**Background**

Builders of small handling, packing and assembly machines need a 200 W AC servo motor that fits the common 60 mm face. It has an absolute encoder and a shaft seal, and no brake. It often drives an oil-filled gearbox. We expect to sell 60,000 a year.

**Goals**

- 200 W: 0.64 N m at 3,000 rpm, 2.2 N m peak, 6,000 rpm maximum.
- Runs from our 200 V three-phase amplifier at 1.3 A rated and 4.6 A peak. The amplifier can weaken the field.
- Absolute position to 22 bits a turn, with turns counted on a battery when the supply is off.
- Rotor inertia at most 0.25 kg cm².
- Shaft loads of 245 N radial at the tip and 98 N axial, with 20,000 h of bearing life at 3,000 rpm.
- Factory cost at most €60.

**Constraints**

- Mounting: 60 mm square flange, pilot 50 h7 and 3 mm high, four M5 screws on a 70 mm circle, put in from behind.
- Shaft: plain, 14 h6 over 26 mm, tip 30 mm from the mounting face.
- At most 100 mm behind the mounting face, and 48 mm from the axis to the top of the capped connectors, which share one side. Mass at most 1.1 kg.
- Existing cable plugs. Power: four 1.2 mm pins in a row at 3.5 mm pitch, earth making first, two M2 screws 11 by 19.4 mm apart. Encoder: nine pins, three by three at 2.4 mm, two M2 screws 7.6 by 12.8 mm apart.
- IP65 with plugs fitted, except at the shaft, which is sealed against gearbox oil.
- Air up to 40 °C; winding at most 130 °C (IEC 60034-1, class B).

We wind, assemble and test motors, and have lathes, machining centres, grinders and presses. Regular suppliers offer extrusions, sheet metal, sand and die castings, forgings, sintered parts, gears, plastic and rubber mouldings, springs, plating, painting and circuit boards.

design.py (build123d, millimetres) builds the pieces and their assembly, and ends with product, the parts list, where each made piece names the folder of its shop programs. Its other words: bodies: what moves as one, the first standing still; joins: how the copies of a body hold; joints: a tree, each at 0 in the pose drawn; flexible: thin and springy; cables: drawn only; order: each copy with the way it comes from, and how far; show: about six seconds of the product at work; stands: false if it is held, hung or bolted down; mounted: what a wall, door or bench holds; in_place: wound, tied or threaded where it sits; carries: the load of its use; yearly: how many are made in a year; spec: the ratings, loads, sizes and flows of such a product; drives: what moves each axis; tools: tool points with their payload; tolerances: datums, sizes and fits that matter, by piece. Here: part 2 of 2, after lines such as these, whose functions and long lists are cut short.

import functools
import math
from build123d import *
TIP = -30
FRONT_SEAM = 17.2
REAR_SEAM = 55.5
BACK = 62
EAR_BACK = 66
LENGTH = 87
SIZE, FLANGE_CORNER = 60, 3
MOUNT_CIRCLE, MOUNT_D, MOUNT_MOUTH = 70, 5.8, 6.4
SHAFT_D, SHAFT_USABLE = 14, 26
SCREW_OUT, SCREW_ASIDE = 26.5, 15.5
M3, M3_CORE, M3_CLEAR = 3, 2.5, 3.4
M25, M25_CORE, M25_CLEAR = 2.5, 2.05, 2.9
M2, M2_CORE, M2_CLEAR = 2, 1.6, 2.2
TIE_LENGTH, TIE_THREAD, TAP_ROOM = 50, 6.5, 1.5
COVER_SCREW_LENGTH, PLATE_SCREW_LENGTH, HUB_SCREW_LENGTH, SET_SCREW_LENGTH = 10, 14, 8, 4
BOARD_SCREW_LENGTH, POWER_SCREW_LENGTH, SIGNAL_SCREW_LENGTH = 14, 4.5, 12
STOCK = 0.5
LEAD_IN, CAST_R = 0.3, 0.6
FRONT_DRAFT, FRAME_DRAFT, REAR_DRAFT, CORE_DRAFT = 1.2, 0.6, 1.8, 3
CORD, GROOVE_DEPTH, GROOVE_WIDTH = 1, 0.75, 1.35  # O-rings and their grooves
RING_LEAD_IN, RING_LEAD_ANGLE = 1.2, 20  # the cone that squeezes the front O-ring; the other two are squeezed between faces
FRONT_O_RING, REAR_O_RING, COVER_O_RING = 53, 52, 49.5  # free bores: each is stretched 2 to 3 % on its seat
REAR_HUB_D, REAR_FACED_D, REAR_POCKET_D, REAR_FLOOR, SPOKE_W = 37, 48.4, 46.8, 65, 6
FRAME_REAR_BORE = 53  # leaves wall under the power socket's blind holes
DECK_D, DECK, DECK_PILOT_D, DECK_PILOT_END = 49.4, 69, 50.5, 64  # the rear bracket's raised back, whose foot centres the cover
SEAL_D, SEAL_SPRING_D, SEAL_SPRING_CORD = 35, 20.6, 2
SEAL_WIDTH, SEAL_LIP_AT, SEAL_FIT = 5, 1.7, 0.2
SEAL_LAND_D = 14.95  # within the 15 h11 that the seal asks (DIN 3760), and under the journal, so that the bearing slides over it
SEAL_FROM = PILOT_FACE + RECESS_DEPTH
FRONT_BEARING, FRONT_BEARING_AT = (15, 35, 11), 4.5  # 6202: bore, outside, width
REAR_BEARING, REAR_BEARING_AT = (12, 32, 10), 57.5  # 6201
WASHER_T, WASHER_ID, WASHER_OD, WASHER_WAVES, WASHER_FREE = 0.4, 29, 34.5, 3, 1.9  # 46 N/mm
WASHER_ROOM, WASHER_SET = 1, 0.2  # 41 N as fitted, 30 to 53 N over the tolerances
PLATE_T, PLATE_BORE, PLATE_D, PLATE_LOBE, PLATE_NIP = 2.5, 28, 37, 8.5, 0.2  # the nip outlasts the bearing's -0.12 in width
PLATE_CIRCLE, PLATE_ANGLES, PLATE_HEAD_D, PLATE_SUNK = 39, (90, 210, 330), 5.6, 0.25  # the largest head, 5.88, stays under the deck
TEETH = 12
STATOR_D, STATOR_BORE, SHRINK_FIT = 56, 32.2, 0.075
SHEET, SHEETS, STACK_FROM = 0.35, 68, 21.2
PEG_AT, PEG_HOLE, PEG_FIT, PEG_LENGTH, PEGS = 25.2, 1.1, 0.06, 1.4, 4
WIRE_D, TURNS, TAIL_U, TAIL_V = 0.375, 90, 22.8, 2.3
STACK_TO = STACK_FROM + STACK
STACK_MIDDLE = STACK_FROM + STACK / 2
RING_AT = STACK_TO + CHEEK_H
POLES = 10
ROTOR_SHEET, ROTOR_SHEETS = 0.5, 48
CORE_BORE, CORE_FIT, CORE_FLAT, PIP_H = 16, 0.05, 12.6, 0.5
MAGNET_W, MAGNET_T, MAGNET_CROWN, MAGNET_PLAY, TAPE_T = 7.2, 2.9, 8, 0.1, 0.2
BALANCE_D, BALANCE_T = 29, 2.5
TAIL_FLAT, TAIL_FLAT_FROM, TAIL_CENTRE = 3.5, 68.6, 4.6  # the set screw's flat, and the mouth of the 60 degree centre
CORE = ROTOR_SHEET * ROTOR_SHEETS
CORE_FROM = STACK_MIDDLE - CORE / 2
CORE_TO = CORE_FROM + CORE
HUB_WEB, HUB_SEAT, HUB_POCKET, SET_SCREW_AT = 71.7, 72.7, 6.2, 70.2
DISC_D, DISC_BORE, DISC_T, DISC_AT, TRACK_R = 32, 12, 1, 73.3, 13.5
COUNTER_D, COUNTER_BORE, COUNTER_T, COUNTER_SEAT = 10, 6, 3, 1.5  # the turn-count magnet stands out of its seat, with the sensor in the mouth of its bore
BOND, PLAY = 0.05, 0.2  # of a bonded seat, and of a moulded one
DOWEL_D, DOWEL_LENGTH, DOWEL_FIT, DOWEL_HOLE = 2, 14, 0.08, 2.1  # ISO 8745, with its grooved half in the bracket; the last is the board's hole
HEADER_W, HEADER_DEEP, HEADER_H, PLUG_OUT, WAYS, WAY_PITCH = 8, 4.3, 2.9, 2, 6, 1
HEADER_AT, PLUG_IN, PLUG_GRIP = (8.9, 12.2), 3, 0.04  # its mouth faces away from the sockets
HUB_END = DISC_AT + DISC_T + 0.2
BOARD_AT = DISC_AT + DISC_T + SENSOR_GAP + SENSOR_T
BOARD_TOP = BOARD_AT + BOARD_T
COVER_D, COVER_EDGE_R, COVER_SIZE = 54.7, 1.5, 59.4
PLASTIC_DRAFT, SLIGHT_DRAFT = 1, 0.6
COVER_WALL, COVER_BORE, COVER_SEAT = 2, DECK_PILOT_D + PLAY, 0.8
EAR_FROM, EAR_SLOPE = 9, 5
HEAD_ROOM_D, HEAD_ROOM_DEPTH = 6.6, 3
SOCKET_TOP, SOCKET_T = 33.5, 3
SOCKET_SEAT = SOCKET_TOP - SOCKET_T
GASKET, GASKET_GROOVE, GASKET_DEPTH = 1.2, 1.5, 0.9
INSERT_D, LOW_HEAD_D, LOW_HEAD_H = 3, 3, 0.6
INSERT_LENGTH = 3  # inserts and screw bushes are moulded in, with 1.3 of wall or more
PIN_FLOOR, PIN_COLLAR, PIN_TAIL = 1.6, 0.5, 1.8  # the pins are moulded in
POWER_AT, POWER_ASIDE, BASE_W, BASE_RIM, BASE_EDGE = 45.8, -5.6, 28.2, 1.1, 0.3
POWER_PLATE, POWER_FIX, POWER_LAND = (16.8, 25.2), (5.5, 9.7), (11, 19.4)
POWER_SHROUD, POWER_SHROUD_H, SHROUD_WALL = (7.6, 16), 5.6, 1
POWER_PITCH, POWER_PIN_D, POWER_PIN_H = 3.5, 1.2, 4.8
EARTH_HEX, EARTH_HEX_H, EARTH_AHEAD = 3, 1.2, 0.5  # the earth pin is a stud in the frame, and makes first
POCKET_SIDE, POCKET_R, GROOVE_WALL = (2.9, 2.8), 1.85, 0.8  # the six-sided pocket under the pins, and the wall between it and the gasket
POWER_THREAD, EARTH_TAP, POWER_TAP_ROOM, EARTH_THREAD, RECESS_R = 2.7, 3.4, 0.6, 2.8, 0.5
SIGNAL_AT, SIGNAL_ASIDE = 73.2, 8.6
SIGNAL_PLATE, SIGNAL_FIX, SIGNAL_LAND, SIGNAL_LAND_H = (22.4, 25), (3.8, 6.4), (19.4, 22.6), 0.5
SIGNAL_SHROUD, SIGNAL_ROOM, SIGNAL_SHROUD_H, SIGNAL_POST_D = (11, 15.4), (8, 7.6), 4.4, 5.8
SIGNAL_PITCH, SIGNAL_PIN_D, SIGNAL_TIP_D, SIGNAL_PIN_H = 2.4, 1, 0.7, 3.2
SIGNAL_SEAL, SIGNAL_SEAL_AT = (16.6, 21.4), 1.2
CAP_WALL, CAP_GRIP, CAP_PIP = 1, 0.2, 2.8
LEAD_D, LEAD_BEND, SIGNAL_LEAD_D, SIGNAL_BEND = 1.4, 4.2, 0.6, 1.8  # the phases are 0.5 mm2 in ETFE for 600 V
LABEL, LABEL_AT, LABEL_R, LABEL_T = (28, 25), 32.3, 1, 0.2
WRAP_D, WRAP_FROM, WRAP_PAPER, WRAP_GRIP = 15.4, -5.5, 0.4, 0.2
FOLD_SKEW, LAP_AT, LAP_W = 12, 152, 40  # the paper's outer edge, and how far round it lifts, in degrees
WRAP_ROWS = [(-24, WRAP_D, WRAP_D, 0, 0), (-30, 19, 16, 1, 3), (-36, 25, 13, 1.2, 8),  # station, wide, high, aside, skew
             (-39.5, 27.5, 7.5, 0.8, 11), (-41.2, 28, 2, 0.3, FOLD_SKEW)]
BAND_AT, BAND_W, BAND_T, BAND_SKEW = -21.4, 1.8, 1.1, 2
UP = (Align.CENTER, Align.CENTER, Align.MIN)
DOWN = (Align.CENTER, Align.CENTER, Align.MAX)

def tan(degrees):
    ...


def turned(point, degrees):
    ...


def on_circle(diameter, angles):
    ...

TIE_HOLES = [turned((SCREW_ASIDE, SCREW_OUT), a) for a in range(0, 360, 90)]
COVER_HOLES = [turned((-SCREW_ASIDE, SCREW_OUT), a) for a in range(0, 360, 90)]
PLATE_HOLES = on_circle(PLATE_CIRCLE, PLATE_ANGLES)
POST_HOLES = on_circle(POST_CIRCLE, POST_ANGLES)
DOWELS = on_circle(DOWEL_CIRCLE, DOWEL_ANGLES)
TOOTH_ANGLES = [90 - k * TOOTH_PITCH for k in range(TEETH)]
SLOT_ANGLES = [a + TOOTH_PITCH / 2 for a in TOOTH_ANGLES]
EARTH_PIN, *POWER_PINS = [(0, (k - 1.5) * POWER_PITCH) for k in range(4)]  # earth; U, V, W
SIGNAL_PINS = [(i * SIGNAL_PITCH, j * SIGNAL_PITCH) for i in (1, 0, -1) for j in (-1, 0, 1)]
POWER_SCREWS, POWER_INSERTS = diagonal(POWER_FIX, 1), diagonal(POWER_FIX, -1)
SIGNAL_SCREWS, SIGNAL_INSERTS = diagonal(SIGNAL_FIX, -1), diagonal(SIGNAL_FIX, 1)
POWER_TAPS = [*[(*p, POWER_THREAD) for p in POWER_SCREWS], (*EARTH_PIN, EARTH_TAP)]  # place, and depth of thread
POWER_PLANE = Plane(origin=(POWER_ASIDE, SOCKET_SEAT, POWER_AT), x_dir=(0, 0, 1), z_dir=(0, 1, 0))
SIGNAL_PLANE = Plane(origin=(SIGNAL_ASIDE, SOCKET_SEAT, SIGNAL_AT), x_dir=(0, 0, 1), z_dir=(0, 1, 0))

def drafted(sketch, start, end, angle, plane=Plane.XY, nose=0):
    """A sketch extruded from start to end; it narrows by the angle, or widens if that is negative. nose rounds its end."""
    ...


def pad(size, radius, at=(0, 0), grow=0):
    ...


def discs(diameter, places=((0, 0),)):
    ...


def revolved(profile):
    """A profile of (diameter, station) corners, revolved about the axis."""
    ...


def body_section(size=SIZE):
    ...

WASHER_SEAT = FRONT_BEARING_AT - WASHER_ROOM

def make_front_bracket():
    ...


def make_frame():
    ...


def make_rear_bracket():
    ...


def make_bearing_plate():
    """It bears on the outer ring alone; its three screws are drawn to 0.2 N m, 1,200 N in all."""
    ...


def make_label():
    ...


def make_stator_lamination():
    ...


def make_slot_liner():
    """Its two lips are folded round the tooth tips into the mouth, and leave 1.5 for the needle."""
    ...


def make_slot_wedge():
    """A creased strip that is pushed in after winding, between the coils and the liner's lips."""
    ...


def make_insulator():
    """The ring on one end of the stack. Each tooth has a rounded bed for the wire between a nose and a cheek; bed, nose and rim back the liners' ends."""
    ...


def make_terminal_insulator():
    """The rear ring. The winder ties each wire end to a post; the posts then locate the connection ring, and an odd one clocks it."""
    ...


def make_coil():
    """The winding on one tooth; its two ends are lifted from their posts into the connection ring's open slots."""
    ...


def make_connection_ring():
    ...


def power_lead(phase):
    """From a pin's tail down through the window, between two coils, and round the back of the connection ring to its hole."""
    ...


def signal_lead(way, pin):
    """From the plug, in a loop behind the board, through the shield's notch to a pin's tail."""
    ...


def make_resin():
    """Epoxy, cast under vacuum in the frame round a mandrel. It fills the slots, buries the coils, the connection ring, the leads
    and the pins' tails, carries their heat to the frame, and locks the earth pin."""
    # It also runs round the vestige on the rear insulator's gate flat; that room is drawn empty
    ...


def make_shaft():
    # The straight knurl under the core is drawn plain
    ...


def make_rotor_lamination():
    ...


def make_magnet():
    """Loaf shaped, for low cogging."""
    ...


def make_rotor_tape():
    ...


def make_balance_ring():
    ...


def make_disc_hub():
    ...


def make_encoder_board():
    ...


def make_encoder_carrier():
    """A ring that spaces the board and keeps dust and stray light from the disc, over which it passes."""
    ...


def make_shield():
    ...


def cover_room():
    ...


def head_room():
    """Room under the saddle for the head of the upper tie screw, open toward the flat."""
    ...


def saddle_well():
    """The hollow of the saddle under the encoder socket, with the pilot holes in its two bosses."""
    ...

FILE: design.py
def make_encoder_cover():
    with BuildPart() as saddle:
        with Locations((SIGNAL_ASIDE, SOCKET_SEAT, BACK)):
            Box(SIGNAL_PLATE[1], 16, SIGNAL_AT + SIGNAL_PLATE[0] / 2 - BACK, align=(Align.CENTER, Align.MAX, Align.MIN))
        draft(saddle.faces().filter_by(Axis.X), Plane.XY.offset(BACK), SLIGHT_DRAFT)
    with BuildSketch() as waist:  # between an ear and the next relief the flange is cut back, past the tie screw's head
        floor = SCREW_OUT - HEAD_ROOM_D / 2
        Polygon((-EAR_FROM, SIZE / 2), (EAR_SLOPE - EAR_FROM, floor), (SCREW_OUT - 1, floor), (SCREW_OUT - 1, SIZE / 2), align=None)
    with BuildPart() as flange:
        add(drafted(body_section(COVER_SIZE), BACK, EAR_BACK, PLASTIC_DRAFT))
        with PolarLocations(0, 3, 90, 270):
            add(drafted(waist.sketch, BACK, EAR_BACK, -PLASTIC_DRAFT), mode=Mode.SUBTRACT)
    with BuildPart() as cover:
        add(drafted(discs(COVER_D), BACK, LENGTH, PLASTIC_DRAFT))
        fillet(cover.faces().sort_by(Axis.Z)[-1].edges(), COVER_EDGE_R)
        add([flange.part, saddle.part])
        add([cover_room(), head_room(), saddle_well()], mode=Mode.SUBTRACT)
        with Locations(*COVER_HOLES):
            add(drafted(discs(M3_CLEAR), BACK, EAR_BACK, -PLASTIC_DRAFT), mode=Mode.SUBTRACT)
    return cover.part


# ---------------------------------------------------------------- sockets
def power_track(grow=0.0):
    """The outline of the pocket under the power pins, or one that lies further out."""
    (x, y), end = POCKET_SIDE, POWER_PINS[-1][1]
    with BuildSketch() as track:
        Polygon((0, -end), (x, -y), (x, y), (0, end), (-x, y), (-x, -y), align=None)
        offset(amount=POCKET_R + grow)
    return track.sketch


def signal_track(grow=0.0):
    """The inner wall of the encoder gasket's groove, or an outline that lies further out."""
    return pad(SIGNAL_SEAL, 2, (SIGNAL_SEAL_AT, 0), grow - GASKET_GROOVE / 2)


def gasket_groove(track, wall=0.0):
    with BuildPart() as groove:
        with BuildSketch():
            add(track(wall + GASKET_GROOVE))
            add(track(wall), mode=Mode.SUBTRACT)
        extrude(amount=GASKET_DEPTH)
    return groove.part


def make_gasket(track):
    """A round cord, moulded to the shape of its groove's inner wall, which it hugs."""
    with BuildPart() as gasket:
        with BuildSketch(Plane(origin=track @ 0, z_dir=track % 0)):
            Circle(GASKET / 2)
        sweep(path=track)
    return gasket.part


def make_power_gasket():
    return make_gasket(power_track(GROOVE_WALL + GASKET / 2).wire())


def make_encoder_gasket():
    return make_gasket(signal_track(GASKET / 2).wire())


def brass_set(screws, inserts, top):
    """A socket's two screw bushes and the two inserts for its plug, as they stand in its mould."""
    return [*[Pos(*p, top - LOW_HEAD_H) * make_screw_bush() for p in screws], *[Pos(*p, top) * make_plug_insert() for p in inserts]]


def fixings(screws, inserts, top):
    """The room that bushes, inserts and screws take. Each head bears flat on its bush, not on the plastic."""
    seat, foot = top - LOW_HEAD_H, top - INSERT_LENGTH
    shank = [(M2_CLEAR, foot), (M2_CLEAR + 0.1, 0)] if foot else []
    with BuildPart() as holes:
        with Locations(*screws):
            add(revolved([(0, top), (LOW_HEAD_D + PLAY, top), (LOW_HEAD_D + PLAY, seat), (INSERT_D, seat), (INSERT_D, foot), *shank, (0, 0)]))
        with Locations(*[(x, y, top) for x, y in inserts]):
            Cylinder(INSERT_D / 2, INSERT_LENGTH, align=DOWN)
            Cylinder(M2 / 2, min(top, INSERT_LENGTH + 1.5), align=DOWN)
    return holes.part


@functools.cache
def power_pocket():
    return drafted(power_track(), 0, SOCKET_T - PIN_FLOOR, CORE_DRAFT)


def power_underside():
    """The pocket for the pins' tails, and the gasket's groove."""
    return [power_pocket(), gasket_groove(power_track, GROOVE_WALL)]


def make_power_socket():
    top = SOCKET_T + POWER_SHROUD_H
    with BuildSketch() as room:
        add(pad(POWER_SHROUD, 1.5, grow=-SHROUD_WALL))
        with Locations((POWER_SHROUD[0] / 2 - SHROUD_WALL, -POWER_PITCH)):  # the key
            Rectangle(1.8, 1.2, mode=Mode.SUBTRACT)
    with BuildPart() as socket:
        add(drafted(pad(POWER_PLATE, 1), RECESS_R, SOCKET_T, PLASTIC_DRAFT))
        add(drafted(pad(POWER_PLATE, 1), RECESS_R, 0, 40))
        with BuildSketch(Plane.XY.offset(SOCKET_T)):  # where the plug's seal lands
            add(pad(POWER_LAND, 4.5))
        extrude(amount=-0.2, mode=Mode.SUBTRACT)
        add(drafted(pad(POWER_SHROUD, 1.5), SOCKET_T - 0.2, top, SLIGHT_DRAFT))
        add(drafted(room.sketch, top, SOCKET_T, SLIGHT_DRAFT), mode=Mode.SUBTRACT)
        add([*power_underside(), fixings(POWER_SCREWS, POWER_INSERTS, SOCKET_T)], mode=Mode.SUBTRACT)
        add(pin_set(make_power_pin(), POWER_PINS), mode=Mode.SUBTRACT)
        with Locations((*EARTH_PIN, SOCKET_T)):
            Cylinder((POWER_PIN_D + BOND) / 2, PIN_FLOOR, align=DOWN, mode=Mode.SUBTRACT)
    return socket.part


def signal_underside():
    return [drafted(pad(SIGNAL_ROOM, 1.5), 0, SOCKET_T - PIN_FLOOR, CORE_DRAFT), gasket_groove(signal_track)]


def make_encoder_socket():
    """The plug seals on the raised land, outside the pins and all four screw posts."""
    top = SOCKET_T + SIGNAL_SHROUD_H
    with BuildSketch() as room:
        add(pad(SIGNAL_ROOM, 1.5))
        with Locations((SIGNAL_ROOM[0] / 2, SIGNAL_PITCH / 2)):  # the key
            Rectangle(1.6, 1, mode=Mode.SUBTRACT)
    with BuildPart() as socket:
        add(drafted(pad(SIGNAL_PLATE, 1.5), 0, SOCKET_T, PLASTIC_DRAFT))
        add(drafted(pad(SIGNAL_LAND, 5), SOCKET_T, SOCKET_T + SIGNAL_LAND_H, 15))
        add(drafted(pad(SIGNAL_SHROUD, 1.5), SOCKET_T, top - 0.6, SLIGHT_DRAFT))
        with Locations(*SIGNAL_SCREWS, *SIGNAL_INSERTS):
            add(drafted(discs(SIGNAL_POST_D), SOCKET_T, top, SLIGHT_DRAFT))
        add(drafted(room.sketch, top, SOCKET_T, SLIGHT_DRAFT), mode=Mode.SUBTRACT)
        add([*signal_underside(), fixings(SIGNAL_SCREWS, SIGNAL_INSERTS, top)], mode=Mode.SUBTRACT)
        add(pin_set(make_signal_pin(), SIGNAL_PINS), mode=Mode.SUBTRACT)
    return socket.part


def pin_profile(d, tip_d, height):
    """(diameter, height) from the solder tail to the tip; the collar lies in the middle of the socket's floor, which begins at z = 0."""
    collar, top = d + 0.6, PIN_FLOOR + height
    under, over = (PIN_FLOOR - PIN_COLLAR) / 2, (PIN_FLOOR + PIN_COLLAR) / 2
    neck = [(d, PIN_FLOOR + 0.2), (tip_d, PIN_FLOOR + 0.5)] if tip_d < d else []
    return [(0, -PIN_TAIL), (d, -PIN_TAIL), (d, under), (collar, under), (collar, over), (d, over), *neck, (tip_d, top - 0.4), (tip_d / 2, top), (0, top)]


def pin_set(pin, places):
    """A socket's pins as they stand in its mould."""
    return [Pos(*place, SOCKET_T - PIN_FLOOR) * pin for place in places]


def make_power_pin():
    return revolved(pin_profile(POWER_PIN_D, POWER_PIN_D, POWER_PIN_H))


def earth_profile(collar):
    """(diameter, height) from the threaded end to the tip, as it is headed; the collar stands on the frame, at z = 0."""
    blank, tip = M2 - 0.26, SOCKET_T + POWER_PIN_H + EARTH_AHEAD
    return [(0, -EARTH_THREAD), (blank, -EARTH_THREAD), (blank, 0), (collar, 0), (collar, EARTH_HEX_H),
            (POWER_PIN_D, EARTH_HEX_H), (POWER_PIN_D, tip - 0.4), (POWER_PIN_D / 2, tip), (0, tip)]


@functools.cache
def make_earth_pin():
    """The earth contact is a stud of its own, screwed into the bare metal of the frame; the socket is set over it."""
    with BuildPart() as pin:
        add(revolved(earth_profile(EARTH_HEX - 1)))
        with BuildSketch():
            RegularPolygon(EARTH_HEX / 2, 6, major_radius=False)
        extrude(amount=EARTH_HEX_H)
        with Locations((0, 0, -EARTH_THREAD)):
            Cylinder(M2 / 2, EARTH_THREAD - 0.4, align=UP)
    return pin.part


def make_signal_pin():
    return revolved(pin_profile(SIGNAL_PIN_D, SIGNAL_TIP_D, SIGNAL_PIN_H))


POWER_CAP = (POWER_SHROUD, 1.5, POWER_SHROUD_H)
SIGNAL_CAP = (tuple(2 * v + SIGNAL_POST_D for v in SIGNAL_FIX), SIGNAL_POST_D / 2, SIGNAL_SHROUD_H - SIGNAL_LAND_H)


def cap_room(size, radius, height):
    return drafted(pad(size, radius, grow=-CAP_GRIP), 0, height, SLIGHT_DRAFT)


def make_cap(size, radius, height):
    """A soft cap with rounded shoulders, drawn up to a pip."""
    top = height + CAP_WALL
    with BuildPart() as cap:
        add(drafted(pad(size, radius, grow=CAP_WALL), 0, top, PLASTIC_DRAFT))
        fillet(cap.faces().sort_by(Axis.Z)[-1].edges(), 1.8)
        for rise, spread in ((-0.1, 1), (0.35, 0.5), (0.75, 0.22), (1, 0.1)):
            with BuildSketch(Plane.XY.offset(top + rise * (CAP_PIP - 0.3))):
                Ellipse(0.5 + spread * (size[0] / 2 - 1.4), 0.5 + spread * (size[1] / 2 - 1.4))
        loft()
        add(cap_room(size, radius, height), mode=Mode.SUBTRACT)
    return cap.part


def make_power_cap():
    return make_cap(*POWER_CAP)


def make_encoder_cap():
    return make_cap(*SIGNAL_CAP)


# ---------------------------------------------------------------- bought parts
def ball_track(bore, outside, width, play=0.0):
    with BuildPart() as track:
        with Locations((0, 0, width / 2)):
            Torus((bore + outside) / 4, 0.14 * (outside - bore) + play)
    return track.part


def make_inner_ring(bore, outside, width):
    with BuildPart() as ring:
        Cylinder((bore + 0.32 * (outside - bore)) / 2, width, align=UP)
        Hole(bore / 2)
        add(ball_track(bore, outside, width, 0.02), mode=Mode.SUBTRACT)
    return ring.part


def make_outer_ring(bore, outside, width):
    # The balls are one ring, and both seals are part of it, a little under the faces
    gap, rim = bore + 0.33 * (outside - bore), outside - 0.3 * (outside - bore)
    with BuildPart() as ring:
        add(revolved([(gap, 0.3), (rim, 0.3), (rim, 0), (outside, 0), (outside, width), (rim, width), (rim, width - 0.3), (gap, width - 0.3)]))
        add(ball_track(bore, outside, width))
    return ring.part


def make_wave_washer():
    # Drawn a little into its seat, not at its free height
    rise = WASHER_ROOM + WASHER_SET - WASHER_T
    wave = {a: rise * (1 + math.cos(math.radians(WASHER_WAVES * a))) / 2 for a in range(0, 360, 10)}
    with BuildPart() as washer:
        rims = [Edge.make_spline([Vector(*turned((d / 2, 0), a), z) for a, z in wave.items()], periodic=True) for d in (WASHER_ID, WASHER_OD)]
        add(Solid.extrude(Face.make_surface_from_curves(*rims), (0, 0, WASHER_T)))
    return washer.part


def make_oil_seal():
    """Its open side faces the gearbox."""
    land, rim, floor = SEAL_LAND_D, SEAL_D + SEAL_FIT, SEAL_WIDTH - 1.4
    with BuildPart() as seal:
        add(revolved([(SEAL_D - 3, 0), (rim, 0), (rim, SEAL_WIDTH - 0.5), (SEAL_D - 1, SEAL_WIDTH), (land + 2, SEAL_WIDTH), (land + 2, floor),
                      (land - 0.3, SEAL_LIP_AT), (land + 1.6, 0.4), (SEAL_SPRING_D - 1, 0.4), (SEAL_SPRING_D - 1, floor), (SEAL_D - 3, floor)]))
        with Locations((0, 0, SEAL_LIP_AT)):
            Torus(SEAL_SPRING_D / 2, SEAL_SPRING_CORD / 2, mode=Mode.SUBTRACT)
    return seal.part


def make_torus(middle_d, cord):
    with BuildPart() as ring:
        Torus(middle_d / 2, cord / 2)
    return ring.part


def make_annulus(outside, bore, thickness):
    with BuildPart() as ring:
        Cylinder(outside / 2, thickness, align=UP)
        Hole(bore / 2)
    return ring.part


def cross_recess(d, top):
    with BuildPart() as recess:
        with BuildSketch(Plane.XY.offset(top)):
            Rectangle(d, d / 4)
            Rectangle(d / 4, d)
        extrude(amount=-d / 2)
        with Locations((0, 0, top)):
            Cone(d / 6, d / 2, d / 2, align=DOWN, mode=Mode.INTERSECT)
    return recess.part


def make_pan_screw(d, length):
    head, high = {M2: (4, 1.6), M3: (5.6, 2.4)}[d]
    with BuildPart() as screw:
        Cylinder(head / 2, high, align=UP)
        fillet(screw.edges().sort_by(Axis.Z)[-1], 0.55 * high)
        Cylinder(d / 2, length, align=DOWN)
        chamfer(screw.edges().sort_by(Axis.Z)[0], 0.12 * d)
        add(cross_recess(d, high), mode=Mode.SUBTRACT)
    return screw.part


def make_low_screw(length):
    with BuildPart() as screw:
        Cylinder(LOW_HEAD_D / 2, LOW_HEAD_H, align=UP)
        fillet(screw.edges().sort_by(Axis.Z)[-1], LOW_HEAD_H / 2)
        Cylinder(M2 / 2, length, align=DOWN)
        chamfer(screw.edges().sort_by(Axis.Z)[0], 0.2)
        add(cross_recess(0.8 * M2, LOW_HEAD_H), mode=Mode.SUBTRACT)
    return screw.part


def make_socket_screw(d, length, head, socket):
    """Countersunk, or with a head no wider than its thread a set screw."""
    top = [(head, 0), (d, (d - head) / 2)] if head > d else [(d, 0)]
    with BuildPart() as screw:
        add(revolved([(0, 0), *top, (d, 0.1 * d - length), (0.8 * d, -length), (0, -length)]))
        with BuildSketch():
            RegularPolygon(socket / 2, 6, major_radius=False)
        extrude(amount=-1.1, mode=Mode.SUBTRACT)
    return screw.part


def make_dowel():
    # The ridges of its three grooves, 2.15 across when free, are one cone, as pressed in
    with BuildPart() as dowel:
        add(revolved([(0, 0), (DOWEL_D + DOWEL_FIT, 0), (DOWEL_D, DOWEL_LENGTH / 2), (DOWEL_D, DOWEL_LENGTH), (0, DOWEL_LENGTH)]))
        chamfer(dowel.faces().filter_by(Axis.Z).edges(), 0.2)
    return dowel.part


def make_hub_screw():
    with BuildPart() as screw:
        add(revolved([(0, 1.65), (2.6, 1.65), (4.2, 1.2), (5.2, 0.66), (5.7, 0.25), (5.7, 0), (M3, 0),
                      (M3, 0.35 - HUB_SCREW_LENGTH), (M3 - 0.7, -HUB_SCREW_LENGTH), (0, -HUB_SCREW_LENGTH)]))
        with BuildSketch(Plane.XY.offset(1.65)):
            RegularPolygon(1, 6, major_radius=False)
        extrude(amount=-1.1, mode=Mode.SUBTRACT)
    return screw.part


def make_plug_insert():
    with BuildPart() as insert:
        Cylinder(INSERT_D / 2, INSERT_LENGTH, align=DOWN)
        Hole(M2 / 2)
    return insert.part


def make_screw_bush():
    with BuildPart() as bush:
        Cylinder(INSERT_D / 2, INSERT_LENGTH - LOW_HEAD_H, align=DOWN)
        Hole(M2_CLEAR / 2)
    return bush.part


def make_header():
    """Side entry, 1 mm pitch; its mouth is at y = 0."""
    with BuildPart() as header:
        Box(HEADER_W, HEADER_DEEP, HEADER_H, align=(Align.CENTER, Align.MAX, Align.MIN))
        with Locations((0, 0, HEADER_H / 2)):
            Box(HEADER_W - 1, PLUG_IN, HEADER_H - 1, align=(Align.CENTER, Align.MAX, Align.CENTER), mode=Mode.SUBTRACT)
    return header.part


def make_harness_plug():
    with BuildPart() as plug:
        Box(HEADER_W - 1 + PLUG_GRIP, PLUG_IN, HEADER_H - 1, align=(Align.CENTER, Align.MAX, Align.CENTER))
        Box(HEADER_W, PLUG_OUT, HEADER_H - 0.2, align=(Align.CENTER, Align.MIN, Align.CENTER))
    return plug.part


def make_wrap():
    """Rust-inhibiting paper, rolled round the shaft and pinched shut beyond its tip."""
    # Its turns are one sleeve, without creases
    def roll(paper):
        with BuildPart() as tube:
            for station, wide, high, aside, skew in WRAP_ROWS:
                with BuildSketch(Location((aside, 0, station + 2 * paper * (skew == FOLD_SKEW)), (0, skew, 0))):
                    Ellipse(wide / 2 - paper, high / 2 - paper)
            loft()
        return tube.part

    with BuildPart() as wrap:
        add(roll(0))
        add(roll(WRAP_PAPER), mode=Mode.SUBTRACT)
        bore, neck = SHAFT_D - WRAP_GRIP, WRAP_ROWS[0][0] - 0.1
        add(revolved([(bore, WRAP_FROM), (WRAP_D, WRAP_FROM), (WRAP_D + 0.1, neck), (bore, neck)]))
        with BuildSketch(Plane.XY.offset(WRAP_FROM)):  # the last turn ends in an edge
            with BuildLine():
                lap = ThreePointArc(*[turned((WRAP_D / 2 + WRAP_PAPER * (1 - k) - 0.1, 0), LAP_AT + k * LAP_W) for k in (0, 0.5, 1)])
                Polyline(lap @ 1, turned((WRAP_D / 2 - WRAP_PAPER, 0), LAP_AT + LAP_W / 2), turned((WRAP_D / 2 - WRAP_PAPER, 0), LAP_AT), lap @ 0)
            make_face()
        extrude(amount=BAND_AT + BAND_W + LEAD_IN - WRAP_FROM)
    return wrap.part


def make_band():
    """Two turns that lie side by side, a little askew to each other."""
    with BuildPart() as band:
        for side in (-1, 1):
            with Locations(Pos(0, 0, side * BAND_W / 2) * Rot(side * BAND_SKEW, 0, 0)):
                Cylinder(WRAP_D / 2 + BAND_T + 0.1 * side, BAND_W)
        Hole(WRAP_D / 2)
    return band.part


# ---------------------------------------------------------------- assembly
MOTOR = Plane(origin=(0, 0, SIZE / 2), x_dir=(0, 1, 0), z_dir=(1, 0, 0)).location
POWER = MOTOR * POWER_PLANE.location
SIGNAL = MOTOR * SIGNAL_PLANE.location
FLIP = Rot(180, 0, 0)
LABEL_PLANE = Plane(origin=(-SIZE / 2 + (REAR_SEAM + STOCK - LABEL_AT) * tan(FRAME_DRAFT), 0, LABEL_AT),
                    x_dir=(-tan(FRAME_DRAFT), 0, 1), z_dir=(-1, 0, -tan(FRAME_DRAFT)))


def at(station, place=(0, 0), angle=0):
    return MOTOR * Pos(*place, station) * Rot(0, 0, angle)


if __name__ == "__main__":
    stator_lamination, rotor_lamination = make_stator_lamination(), make_rotor_lamination()
    liner, wedge, coil, magnet, balance_ring = make_slot_liner(), make_slot_wedge(), make_coil(), make_magnet(), make_balance_ring()
    tie_screw, cover_screw = make_pan_screw(M3, TIE_LENGTH), make_pan_screw(M3, COVER_SCREW_LENGTH)
    board_screw, plate_screw = make_pan_screw(M2, BOARD_SCREW_LENGTH), make_socket_screw(M25, PLATE_SCREW_LENGTH, PLATE_HEAD_D, 1.5)
    power_screw, signal_screw = make_low_screw(POWER_SCREW_LENGTH), make_low_screw(SIGNAL_SCREW_LENGTH)
    power_pin, signal_pin, insert, bush, dowel = make_power_pin(), make_signal_pin(), make_plug_insert(), make_screw_bush(), make_dowel()
    assembly = Compound(children=[
        MOTOR * make_frame(),  # Frame-1
        MOTOR * make_front_bracket(),  # Front bracket-1
        MOTOR * make_rear_bracket(),  # Rear bracket-1
        *[at(BACK, p) * tie_screw for p in TIE_HOLES],  # Tie screw
        at(FRONT_SEAM + RING_LEAD_IN + GROOVE_WIDTH / 2) * make_torus(STATOR_D - 2 * GROOVE_DEPTH + CORD, CORD),  # Front O-ring-1
        at(REAR_SEAM - GROOVE_DEPTH / 2) * make_torus(FRAME_REAR_BORE + CORD, CORD),  # Rear O-ring-1
        at(SEAL_FROM) * make_oil_seal(),  # Oil seal-1
        at(SEAL_FROM + SEAL_LIP_AT) * make_torus(SEAL_SPRING_D, SEAL_SPRING_CORD),  # Seal garter-1
        MOTOR * LABEL_PLANE.location * make_label(),  # Label-1
        *[at(STACK_FROM + k * SHEET) * stator_lamination for k in range(SHEETS)],  # Stator lamination
        *[at(STACK_MIDDLE, angle=a) * liner for a in SLOT_ANGLES],  # Slot liner
        *[at(STACK_MIDDLE, angle=a) * wedge for a in SLOT_ANGLES],  # Slot wedge
        at(STACK_FROM) * FLIP * make_insulator(),  # Insulator-1
        at(STACK_TO) * make_terminal_insulator(),  # Terminal insulator-1
        *[at(STACK_MIDDLE, angle=a) * coil for a in TOOTH_ANGLES],  # Coil
        at(RING_AT) * make_connection_ring(),  # Connection ring-1
        MOTOR * make_resin(),  # Stator resin-1
        MOTOR * make_shaft(),  # Shaft-1
        *[at(CORE_FROM + k * ROTOR_SHEET) * rotor_lamination for k in range(ROTOR_SHEETS)],  # Rotor lamination
        *[at(CORE_FROM, angle=k * 360 / POLES) * Pos(CORE_FLAT, 0) * magnet for k in range(POLES)],  # Magnet
        at(CORE_FROM) * make_rotor_tape(),  # Rotor tape-1
        *[at(z) * balance_ring for z in (CORE_FROM - BALANCE_T, CORE_TO)],  # Balance ring
        at(FRONT_BEARING_AT) * make_inner_ring(*FRONT_BEARING),  # Front bearing inner-1
        at(FRONT_BEARING_AT) * make_outer_ring(*FRONT_BEARING),  # Front bearing outer-1
        at(WASHER_SEAT - WASHER_SET) * make_wave_washer(),  # Wave washer-1
        at(REAR_BEARING_AT) * make_inner_ring(*REAR_BEARING),  # Rear bearing inner-1
        at(REAR_BEARING_AT) * make_outer_ring(*REAR_BEARING),  # Rear bearing outer-1
        at(REAR_BEARING_AT - PLATE_T) * make_bearing_plate(),  # Bearing plate-1
        *[at(DECK - PLATE_SUNK, p) * plate_screw for p in PLATE_HOLES],  # Plate screw
        MOTOR * make_disc_hub(),  # Disc hub-1
        at(HUB_SEAT) * make_hub_screw(),  # Hub screw-1
        at(SET_SCREW_AT, (0, TAIL_FLAT + SET_SCREW_LENGTH)) * Rot(-90, 0, 0) * make_socket_screw(M25, SET_SCREW_LENGTH, M25, 1.3),  # Hub set screw-1
        at(DISC_AT) * make_annulus(DISC_D, DISC_BORE, DISC_T),  # Code disc-1
        at(HUB_END - COUNTER_SEAT) * make_annulus(COUNTER_D, COUNTER_BORE, COUNTER_T),  # Turn-count magnet-1
        MOTOR * make_encoder_carrier(),  # Encoder carrier-1
        *[at(REAR_FLOOR, p) * dowel for p in DOWELS],  # Board dowel
        at(BOARD_AT) * make_encoder_board(),  # Encoder board-1
        *[at(BOARD_TOP, p) * board_screw for p in POST_HOLES],  # Board screw
        at(BOARD_TOP, HEADER_AT, 180) * make_header(),  # Board header-1
        at(BOARD_TOP + HEADER_H / 2, HEADER_AT, 180) * make_harness_plug(),  # Harness plug-1
        at(LENGTH - COVER_WALL) * Rot(0, 180, 0) * make_shield(),  # Shield-1

        MOTOR * make_encoder_cover(),  # Encoder cover-1
        at(BACK + COVER_SEAT / 2) * make_torus(DECK_PILOT_D + CORD, CORD),  # Cover O-ring-1
        *[at(EAR_BACK, p) * cover_screw for p in COVER_HOLES],  # Cover screw
        POWER * make_power_socket(),  # Power socket-1
        POWER * Pos(0, 0, GASKET_DEPTH / 2) * make_power_gasket(),  # Power gasket-1
        *[POWER * Pos(*p, SOCKET_T - PIN_FLOOR) * power_pin for p in POWER_PINS],  # Power pin
        POWER * Pos(*EARTH_PIN) * make_earth_pin(),  # Earth pin-1
        *[POWER * Pos(*p, SOCKET_T - LOW_HEAD_H) * power_screw for p in POWER_SCREWS],  # Power socket screw
        *[POWER * Pos(*p, SOCKET_T - LOW_HEAD_H) * bush for p in POWER_SCREWS],  # Screw bush
        *[POWER * Pos(*p, SOCKET_T) * insert for p in POWER_INSERTS],  # Plug insert
        POWER * Pos(0, 0, SOCKET_T) * make_power_cap(),  # Power cap-1
        SIGNAL * make_encoder_socket(),  # Encoder socket-1
        SIGNAL * Pos(0, 0, GASKET_DEPTH / 2) * make_encoder_gasket(),  # Encoder gasket-1
        *[SIGNAL * Pos(*p, SOCKET_T - PIN_FLOOR) * signal_pin for p in SIGNAL_PINS],  # Signal pin
        *[SIGNAL * Pos(*p, SOCKET_T + SIGNAL_SHROUD_H - LOW_HEAD_H) * signal_screw for p in SIGNAL_SCREWS],  # Encoder socket screw
        *[SIGNAL * Pos(*p, SOCKET_T + SIGNAL_SHROUD_H - LOW_HEAD_H) * bush for p in SIGNAL_SCREWS],  # Screw bush
        *[SIGNAL * Pos(*p, SOCKET_T + SIGNAL_SHROUD_H) * insert for p in SIGNAL_INSERTS],  # Plug insert
        SIGNAL * Pos(0, 0, SOCKET_T + SIGNAL_LAND_H) * make_encoder_cap(),  # Encoder cap-1
        MOTOR * make_wrap(),  # Shaft wrap-1
        at(BAND_AT) * make_band(),  # Rubber band-1
    ])


# ---------------------------------------------------------------- product
def copies(name, count, first=1):
    return [f"{name}-{k}" for k in range(first, first + count)]


def stacked(names, way):
    return [{"put": [name], "from": way, "travel": 70} for name in names]


def put(names, way=None, travel=20):
    names = [names] if isinstance(names, str) else names
    return {"put": names, "from": way, "travel": travel} if way else {"put": names}


def wire(d, colour, line):
    """A lead on the frame, by the ends of its straights and bends."""
    def world(v, lift=0):
        return [round(v.Z, 2), round(v.X, 2), round(v.Y + lift, 2)]

    stations = [*[(edge @ 0, edge % 0) for edge in line], (line[-1] @ 1, line[-1] % 1)]
    return {"d": d, "finish": f"{colour} plastic", "through": [["frame", world(place, SIZE / 2), world(heading)] for place, heading in stations]}


def screw_thread(d, pitch, length):
    return [{"male": True, "d": d, "pitch": pitch, "from": [0, 0, -1], "to": [0, 0, -length]}]


def o_ring(bore):
    return {"bought": f"O-ring {bore} x {CORD} NBR 70, drawn as stretched", "material": "rubber NBR", "finish": "black rubber"}


FORE, AFT, ABOVE, BELOW = [-1, 0, 0], [1, 0, 0], [0, 0, 1], [0, 0, -1]
STATOR_STACK, ROTOR_STACK = copies("Stator lamination", SHEETS), copies("Rotor lamination", ROTOR_SHEETS)
COILS, LINERS, MAGNETS = copies("Coil", TEETH), copies("Slot liner", TEETH), copies("Magnet", POLES)
WEDGES, INSULATORS, PEGGED = copies("Slot wedge", TEETH), ["Insulator-1", "Terminal insulator-1"], round(PEG_LENGTH / SHEET)
POWER_BRASS = [*copies("Power pin", 3), *copies("Plug insert", 2), *copies("Screw bush", 2)]
SIGNAL_BRASS = [*copies("Signal pin", 9), *copies("Plug insert", 2, 3), *copies("Screw bush", 2, 3)]
# The header's ways 1 to 6 (5 V, return, battery, line A, line B, screen): the socket's pin, from 0, and the lead's colour (green is kept for earth)
HARNESS = [(0, "red"), (3, "black"), (1, "orange"), (4, "blue"), (2, "white"), (5, "grey")]

product = {
    "name": "AC servo motor, 200 W, 60 mm flange",
    "yearly": 60000,
    "pieces": {
        "Front bracket": {"folder": "front_bracket", "material": "aluminium A380", "finish": "aluminium"},
        "Frame": {"folder": "frame", "material": "aluminium A380", "finish": "#2a2a28 paint",
                  "threads": [{"male": False, "d": M2, "pitch": 0.4, "from": [POWER_ASIDE + y, SOCKET_SEAT, POWER_AT + x], "to": [POWER_ASIDE + y, SOCKET_SEAT - thread, POWER_AT + x]}
                              for x, y, thread in POWER_TAPS]},
        "Rear bracket": {"folder": "rear_bracket", "material": "aluminium A380", "finish": "#1c1c1c paint"},
        "Bearing plate": {"folder": "bearing_plate", "material": "structural steel S355", "finish": "zinc steel"},
        "Label": {"folder": "label", "material": "PET", "finish": "#d8d8d2 plastic"},
        "Stator lamination": {"folder": "stator_lamination", "material": "electrical steel M270-35A", "finish": "steel"},
        "Insulator": {"folder": "insulator", "material": "PBT-GF30 V0", "finish": "#e8e0c8 plastic"},
        "Terminal insulator": {"folder": "terminal_insulator", "material": "PBT-GF30 V0", "finish": "#e8e0c8 plastic"},
        "Connection ring": {"folder": "connection_ring", "material": "FR4", "finish": "green plastic"},
        "Shaft": {"folder": "shaft", "material": "steel C45", "finish": "steel"},
        "Rotor lamination": {"folder": "rotor_lamination", "material": "electrical steel M400-50A", "finish": "steel"},
        "Balance ring": {"folder": "balance_ring", "material": "brass C260", "finish": "brass"},
        "Disc hub": {"folder": "disc_hub", "material": "aluminium 6061-T6", "finish": "aluminium"},
        "Encoder carrier": {"folder": "encoder_carrier", "material": "PBT-GF30", "finish": "dark grey plastic"},
        "Encoder board": {"folder": "encoder_board", "material": "FR4", "finish": "green plastic"},
        "Shield": {"folder": "shield", "material": "steel DC01", "finish": "zinc steel"},
        "Encoder cover": {"folder": "encoder_cover", "material": "PBT-GF30 V0", "finish": "#1c1e1e plastic"},
        "Power socket": {"folder": "power_socket", "material": "PBT-GF30 V0", "finish": "black plastic"},
        "Encoder socket": {"folder": "encoder_socket", "material": "PBT-GF30 V0", "finish": "black plastic"},
        "Power pin": {"folder": "power_pin", "material": "brass C260", "finish": "gold"},
        "Earth pin": {"folder": "earth_pin", "material": "brass C260", "finish": "gold",
                      "threads": [{"male": True, "d": M2, "pitch": 0.4, "from": [0, 0, -0.4], "to": [0, 0, -EARTH_THREAD]}]},
        "Signal pin": {"folder": "signal_pin", "material": "brass C260", "finish": "gold"},
        "Power gasket": {"folder": "power_gasket", "material": "rubber NBR", "finish": "black rubber"},
        "Encoder gasket": {"folder": "encoder_gasket", "material": "rubber NBR", "finish": "black rubber"},
        "Power cap": {"folder": "power_cap", "material": "TPE", "finish": "black plastic"},
        "Encoder cap": {"folder": "encoder_cap", "material": "TPE", "finish": "black plastic"},
        "Coil": {"bought": f"enamelled copper wire {WIRE_D} mm, class 155, {TURNS} turns", "material": "copper", "finish": "copper", "grams": 6.8},
        "Slot liner": {"bought": "creased slot liner, polyester film 0.25 mm, class B", "material": "PET", "finish": "white plastic", "grams": 0.25},
        "Slot wedge": {"bought": "creased slot wedge, polyester film 0.25 mm, class B", "material": "PET", "finish": "white plastic", "grams": 0.04},
        "Stator resin": {"bought": "filled epoxy resin for vacuum potting, class F", "material": "resin", "finish": "#6b4a22 plastic", "grams": 18},
        "Magnet": {"bought": f"NdFeB N48SH loaf magnet {CORE:g} x {MAGNET_W} x {MAGNET_T}, crown R{MAGNET_CROWN}, nickel plated", "finish": "nickel", "grams": 3.4},
        "Rotor tape": {"bought": "glass banding tape 0.2 mm", "material": "fabric", "finish": "#d8c890 plastic", "grams": 0.8},
        "Front bearing inner": {"bought": "BEARING 6202", "grams": 13},
        "Front bearing outer": {"bought": "BEARING 6202", "grams": 32},
        "Rear bearing inner": {"bought": "BEARING 6201", "grams": 10},
        "Rear bearing outer": {"bought": "BEARING 6201", "grams": 27},
        "Wave washer": {"bought": f"wave spring washer {WASHER_ID} x {WASHER_OD} x {WASHER_T}, {WASHER_FREE} high when free, for a 35 mm bearing",
                        "material": "spring steel", "finish": "blackened steel", "flexible": True},
        "Oil seal": {"bought": "radial shaft seal type A 15 x 35 x 5 NBR", "material": "rubber NBR", "finish": "black rubber", "grams": 5},
        "Seal garter": {"bought": "radial shaft seal type A 15 x 35 x 5 NBR", "material": "stainless steel 304", "finish": "stainless steel", "grams": 0.5},
        "Front O-ring": o_ring(FRONT_O_RING),
        "Rear O-ring": o_ring(REAR_O_RING),
        "Cover O-ring": o_ring(COVER_O_RING),
        "Code disc": {"bought": "reflective glass code disc 32 x 12 x 1, with a centring track", "material": "glass", "finish": "chrome", "grams": 1.7},
        "Turn-count magnet": {"bought": f"NdFeB N38SH ring magnet {COUNTER_D} x {COUNTER_BORE} x {COUNTER_T}, magnetised across", "finish": "nickel", "grams": 1.1},
        "Board dowel": {"bought": f"half-length taper grooved pin ISO 8745 {DOWEL_D} x {DOWEL_LENGTH}", "material": "steel", "finish": "steel"},
        "Board header": {"bought": "header of the JST SH pattern, 6 ways, side entry, of a make rated for 105 C", "material": "PA6", "finish": "#e8e0c8 plastic", "grams": 0.1},
        "Harness plug": {"bought": "keyed plug of the JST SH pattern, 6 ways, of a make rated for 105 C", "material": "PA6", "finish": "white plastic", "grams": 0.1},
        "Tie screw": {"bought": f"long pan head screw DIN 7985 M3 x {TIE_LENGTH}",
                      "material": "steel", "finish": "zinc steel", "threads": screw_thread(M3, 0.5, TIE_LENGTH)},
        "Cover screw": {"bought": f"ISO7045 M3x{COVER_SCREW_LENGTH}", "finish": "zinc steel"},
        "Plate screw": {"bought": f"ISO10642 M2.5x{PLATE_SCREW_LENGTH}"},
        # Its head lies in the ring magnet, so it is of non-magnetic A4; it is drawn to 0.5 N m.
        "Hub screw": {"bought": f"ISO7380 M3x{HUB_SCREW_LENGTH}", "material": "stainless steel 316", "finish": "stainless steel"},
        "Hub set screw": {"bought": f"ISO4026 M2.5x{SET_SCREW_LENGTH}"},
        "Board screw": {"bought": f"ISO7045 M2x{BOARD_SCREW_LENGTH}"},
        "Power socket screw": {"bought": f"low-head precision screw M2 x {POWER_SCREW_LENGTH}",
                               "material": "steel", "finish": "zinc steel", "threads": screw_thread(M2, 0.4, POWER_SCREW_LENGTH)},
        "Encoder socket screw": {"bought": f"low-head thread-forming screw 2 x {SIGNAL_SCREW_LENGTH}, with a sealing patch under the head",
                                 "material": "steel", "finish": "zinc steel", "threads": screw_thread(M2, -0.9, SIGNAL_SCREW_LENGTH)},
        "Plug insert": {"bought": f"knurled moulding-in insert M2 x {INSERT_LENGTH}", "material": "brass", "finish": "nickel",
                        "threads": [{"male": False, "d": M2, "pitch": 0.4, "from": [0, 0, 0], "to": [0, 0, -INSERT_LENGTH]}]},
        "Screw bush": {"bought": "knurled moulding-in compression limiter for M2", "material": "brass", "finish": "nickel"},
        "Shaft wrap": {"bought": "rust-inhibiting wrapping paper", "material": "card", "finish": "#a86f2a plastic", "grams": 0.6, "flexible": True},
        "Rubber band": {"bought": "rubber band 1.8 x 1.1", "material": "rubber NR", "finish": "#a8703c rubber", "grams": 0.2},
    },
    "bodies": {
        "frame": ["Frame-1"],
        "rotor": ["Shaft-1", *ROTOR_STACK, *MAGNETS, "Rotor tape-1", *copies("Balance ring", 2), "Front bearing inner-1", "Rear bearing inner-1",
                  "Disc hub-1", "Hub screw-1", "Hub set screw-1", "Code disc-1", "Turn-count magnet-1", "Shaft wrap-1", "Rubber band-1"],
    },
    "joins": [
        # The sheets of both cores are bonded to packs by their varnish.
        *[[a, b, "glue"] for pack in (STATOR_STACK, ROTOR_STACK) for a, b in zip(pack, pack[1:])],
        # The frame is shrunk over them warm, not pressed
        *[[sheet, "Frame-1", "press"] for sheet in STATOR_STACK],
        # Each insulator's four pegs are pushed into the end sheets; the winding then draws it down.
        *[[ring, sheet, "press"] for ring, pack in zip(INSULATORS, (STATOR_STACK, STATOR_STACK[::-1])) for sheet in pack[:PEGGED]],
        *[[coil, ring, "linked"] for ring in INSULATORS for coil in COILS],
        *[[coil, "Connection ring-1", "solder"] for coil in COILS],
        *[["Stator resin-1", piece, "glue"] for piece in (*COILS, *LINERS, *WEDGES, "Frame-1")],
        # The rotor's pack and the rear balance ring sit on a knurl; the front ring is shut in against the collar.
        *[[ring, "Shaft-1", "press"] for ring in (*ROTOR_STACK, *copies("Balance ring", 2), "Front bearing inner-1", "Rear bearing inner-1")],
        *[[magnet, ring, "glue"] for magnet in MAGNETS for ring in copies("Balance ring", 2)],
        *[["Rotor tape-1", magnet, "glue"] for magnet in MAGNETS],
        ["Oil seal-1", "Front bracket-1", "press"],
        ["Code disc-1", "Disc hub-1", "glue"],
        ["Turn-count magnet-1", "Disc hub-1", "glue"],
        *[[dowel, "Rear bracket-1", "press"] for dowel in copies("Board dowel", 2)],
        ["Board header-1", "Encoder board-1", "solder"],
        # The plug is held by its friction lock, drawn as a slight oversize
        ["Harness plug-1", "Board header-1", "press"],
        ["Shield-1", "Encoder cover-1", "glue"],
        *[["Power socket-1", piece, "overmould"] for piece in POWER_BRASS],
        *[["Encoder socket-1", piece, "overmould"] for piece in SIGNAL_BRASS],
        ["Power cap-1", "Power socket-1", "press"],
        ["Encoder cap-1", "Encoder socket-1", "press"],
        ["Label-1", "Frame-1", "glue"],
        ["Shaft wrap-1", "Shaft-1", "clamp"],
        ["Rubber band-1", "Shaft wrap-1", "tie"],
    ],
    "joints": [{"name": "shaft", "type": "hinge", "on": "frame", "moves": "rotor", "at": [0, 0, SIZE / 2], "axis": AFT}],
    # Direct drive: 360 turns a phase, neighbouring coils wound against each other, 4.3 ohms cold. With the magnets at 90 C
    # the shaft gives 0.64 N m at 1.3 A and 2.2 N m at 4.6 A. 3,000 rpm rated, 6,000 rpm at most; on 200 V the amplifier weakens the field near the top speed.
    "drives": [{"joint": "shaft", "by": ["Coil-1", "Magnet-1"], "rated": 0.64, "peak": 2.2, "speed": 36000, "brake": False}],
    "tools": [{"on": "Shaft-1", "at": [TIP, 0, SIZE / 2], "payload_kg": 25}],
    # Rails, all from the amplifier in its cabinet, which also holds the stop circuit and the dynamic brake:
    #   three-phase, 200 V class, 1.3 A rated and 4.6 A peak: the three power pins, leads U V W of 0.5 mm2, connection ring, coils in star
    #   earth: the earth pin, screwed straight into the frame; bare seats and tie screws bond the other castings
    #   5 V, 0.1 A, and its return: signal pins 1 and 4, harness, encoder board with its optical chip and turn counter
    #   3.6 V battery, 20 uA with the 5 V off and 2 uA with it on: signal pin 2, harness, turn counter; the controller measures it and warns
    #   serial pair on signal pins 5 and 3, from the RS-485 driver; screen on signal pin 6; pins 7 to 9 are spare
    "cables": [
        *[wire(LEAD_D, colour, power_lead(phase)) for phase, colour in enumerate(("red", "white", "black"))],
        *[wire(SIGNAL_LEAD_D, colour, signal_lead(way, pin)) for way, (pin, colour) in enumerate(HARNESS)],
    ],
    # Every machine screw takes threadlocker, which is not drawn
    "order": [
        {"group": "stator", "steps": [
            put(STATOR_STACK[0]), *stacked(STATOR_STACK[1:], AFT),
            put("Insulator-1", FORE), put("Terminal insulator-1", AFT), put(LINERS, AFT, 40),
            {"put": COILS, "in_place": "wound"},
            put(WEDGES, FORE, 40), put("Connection ring-1", AFT)]},
        # The rotor's sheets are stacked on two pins and bonded; the pack is pressed on in one stroke.
        {"group": "rotor core", "steps": [put(ROTOR_STACK[0]), *stacked(ROTOR_STACK[1:], AFT)]},
        {"group": "rear end", "steps": [put("Rear bracket-1"), put("Rear O-ring-1", FORE), put(copies("Board dowel", 2), FORE, 30)]},
        {"group": "rotor", "steps": [
            put("Shaft-1"), put("Balance ring-1", AFT, 70), put("@rotor core", AFT, 70),
            put(MAGNETS, AFT, 60), put("Balance ring-2", AFT, 30),
            {"put": ["Rotor tape-1"], "in_place": "wound"},
            put("Bearing plate-1", AFT, 30),
            put(["Rear bearing inner-1", "Rear bearing outer-1"], AFT),
            put("@rear end", AFT, 30), put(copies("Plate screw", 3), AFT)]},
        {"group": "front end", "steps": [
            put("Front bracket-1"), put("Front O-ring-1", AFT), put("Wave washer-1", AFT), put(["Front bearing inner-1", "Front bearing outer-1"], AFT)]},
        # Each socket's body is moulded round its pins, inserts and bushes, not put on them
        {"group": "power socket", "steps": [
            put(POWER_BRASS[:3]), put("Power socket-1", ABOVE), put(POWER_BRASS[3:], ABOVE), put("Power gasket-1", BELOW)]},
        {"group": "encoder socket", "steps": [
            put(SIGNAL_BRASS[:9]), put("Encoder socket-1", ABOVE), put(SIGNAL_BRASS[9:], ABOVE), put("Encoder gasket-1", BELOW)]},
        {"group": "hub", "steps": [put("Disc hub-1"), put("Turn-count magnet-1", AFT)]},
        {"group": "board", "steps": [put("Encoder board-1"), put("Board header-1", AFT)]},
        {"group": "cover", "steps": [
            put("Encoder cover-1"), put("Shield-1", FORE, 30), put("@encoder socket", ABOVE), put(copies("Encoder socket screw", 2), ABOVE)]},
        put("Frame-1"),
        # The stator goes home only with its key in the frame's window.
        put("@stator", FORE, 45),
        put("Earth pin-1", ABOVE),
        # The socket's three leads are fed out of the open rear before it is seated, then laid round the ring, soldered and potted.
        put("@power socket", ABOVE), put(copies("Power socket screw", 2), ABOVE),
        {"put": ["Stator resin-1"], "in_place": "poured"},
        put("@front end", FORE, 60),
        # The press carries the shaft between its two centre holes, so that the magnets stay off the bore,
        # and backs the front bearing's inner ring through the empty seat of the seal.
        put("@rotor", AFT, 100),
        put(copies("Tie screw", 4), AFT, 60),
        # The seal goes on over a thimble.
        put(["Oil seal-1", "Seal garter-1"], FORE, 40),
        put("@hub", AFT), put("Hub screw-1", AFT), put("Hub set screw-1", ABOVE),
        # With the motor's own shaft turning under a microscope, the disc is nudged until its track runs true within 0.003
        # (46 seconds of arc), and its adhesive is then cured by light: no fit of hub or bore adds to that.
        put("Code disc-1", AFT),
        # The board is tested beforehand and drops on the dowels. The motor is then run against a reference encoder,
        # and the remaining error and the commutation offset are stored.
        put("Encoder carrier-1", AFT), put("@board", AFT), put(copies("Board screw", 3), AFT),
        put("Cover O-ring-1", AFT),
        # The harness hangs from the cover and is plugged in with the cover held aside.
        {"put": ["Harness plug-1"], "path": [[0, 0, -PLUG_IN - 0.2], [20, 0, 0]]},
        put("@cover", AFT, 30), put(copies("Cover screw", 4), AFT, 35),
        put("Label-1", [0, -1, 0]),
        put(["Power cap-1", "Encoder cap-1"], ABOVE),
        {"put": ["Shaft wrap-1"], "in_place": "wound"},
        {"put": ["Rubber band-1"], "in_place": "wound"},
    ],
    "show": [
        *[{"move": {"shaft": angle}, "seconds": 0.7} for angle in (90, 180, 270)],
        {"move": {"shaft": -180}, "seconds": 1.4},
        {"move": {"shaft": 1080}, "seconds": 2.6},
    ],
    "carries": [{"on": ["Shaft-1"], "newtons": 245}],
    # The stator's shrink fit stays tight in the warm frame.
    "tolerances": {
        "Frame": {"features": [{"at": [STATOR_D / 2, 0, STACK_MIDDLE], "size": "H6"}]},
        "Stator lamination": {"features": [{"at": [*on_circle(STATOR_D + SHRINK_FIT, SLOT_ANGLES)[0], SHEET / 2], "size": "h5"}]},
    },
    "stands": False,
    "mounted": ["Front bracket-1"],
    "spec": {
        "grams": 910,
        "volts": 200,
        "watts": 200,
        "ip": 65,  # with both plugs fitted, and apart from the shaft's passage
        "mates": [["Front bracket-1", f"PCD {MOUNT_CIRCLE}"]],
        "loads": [{"on": "Shaft-1", "newtons": 245, "way": BELOW, "at": [TIP, 0, SIZE / 2]},
                  {"on": "Shaft-1", "newtons": 98, "way": AFT, "at": [TIP, 0, SIZE / 2]},
                  {"joint": "shaft", "newton_metres": 2.2}],
    },
}
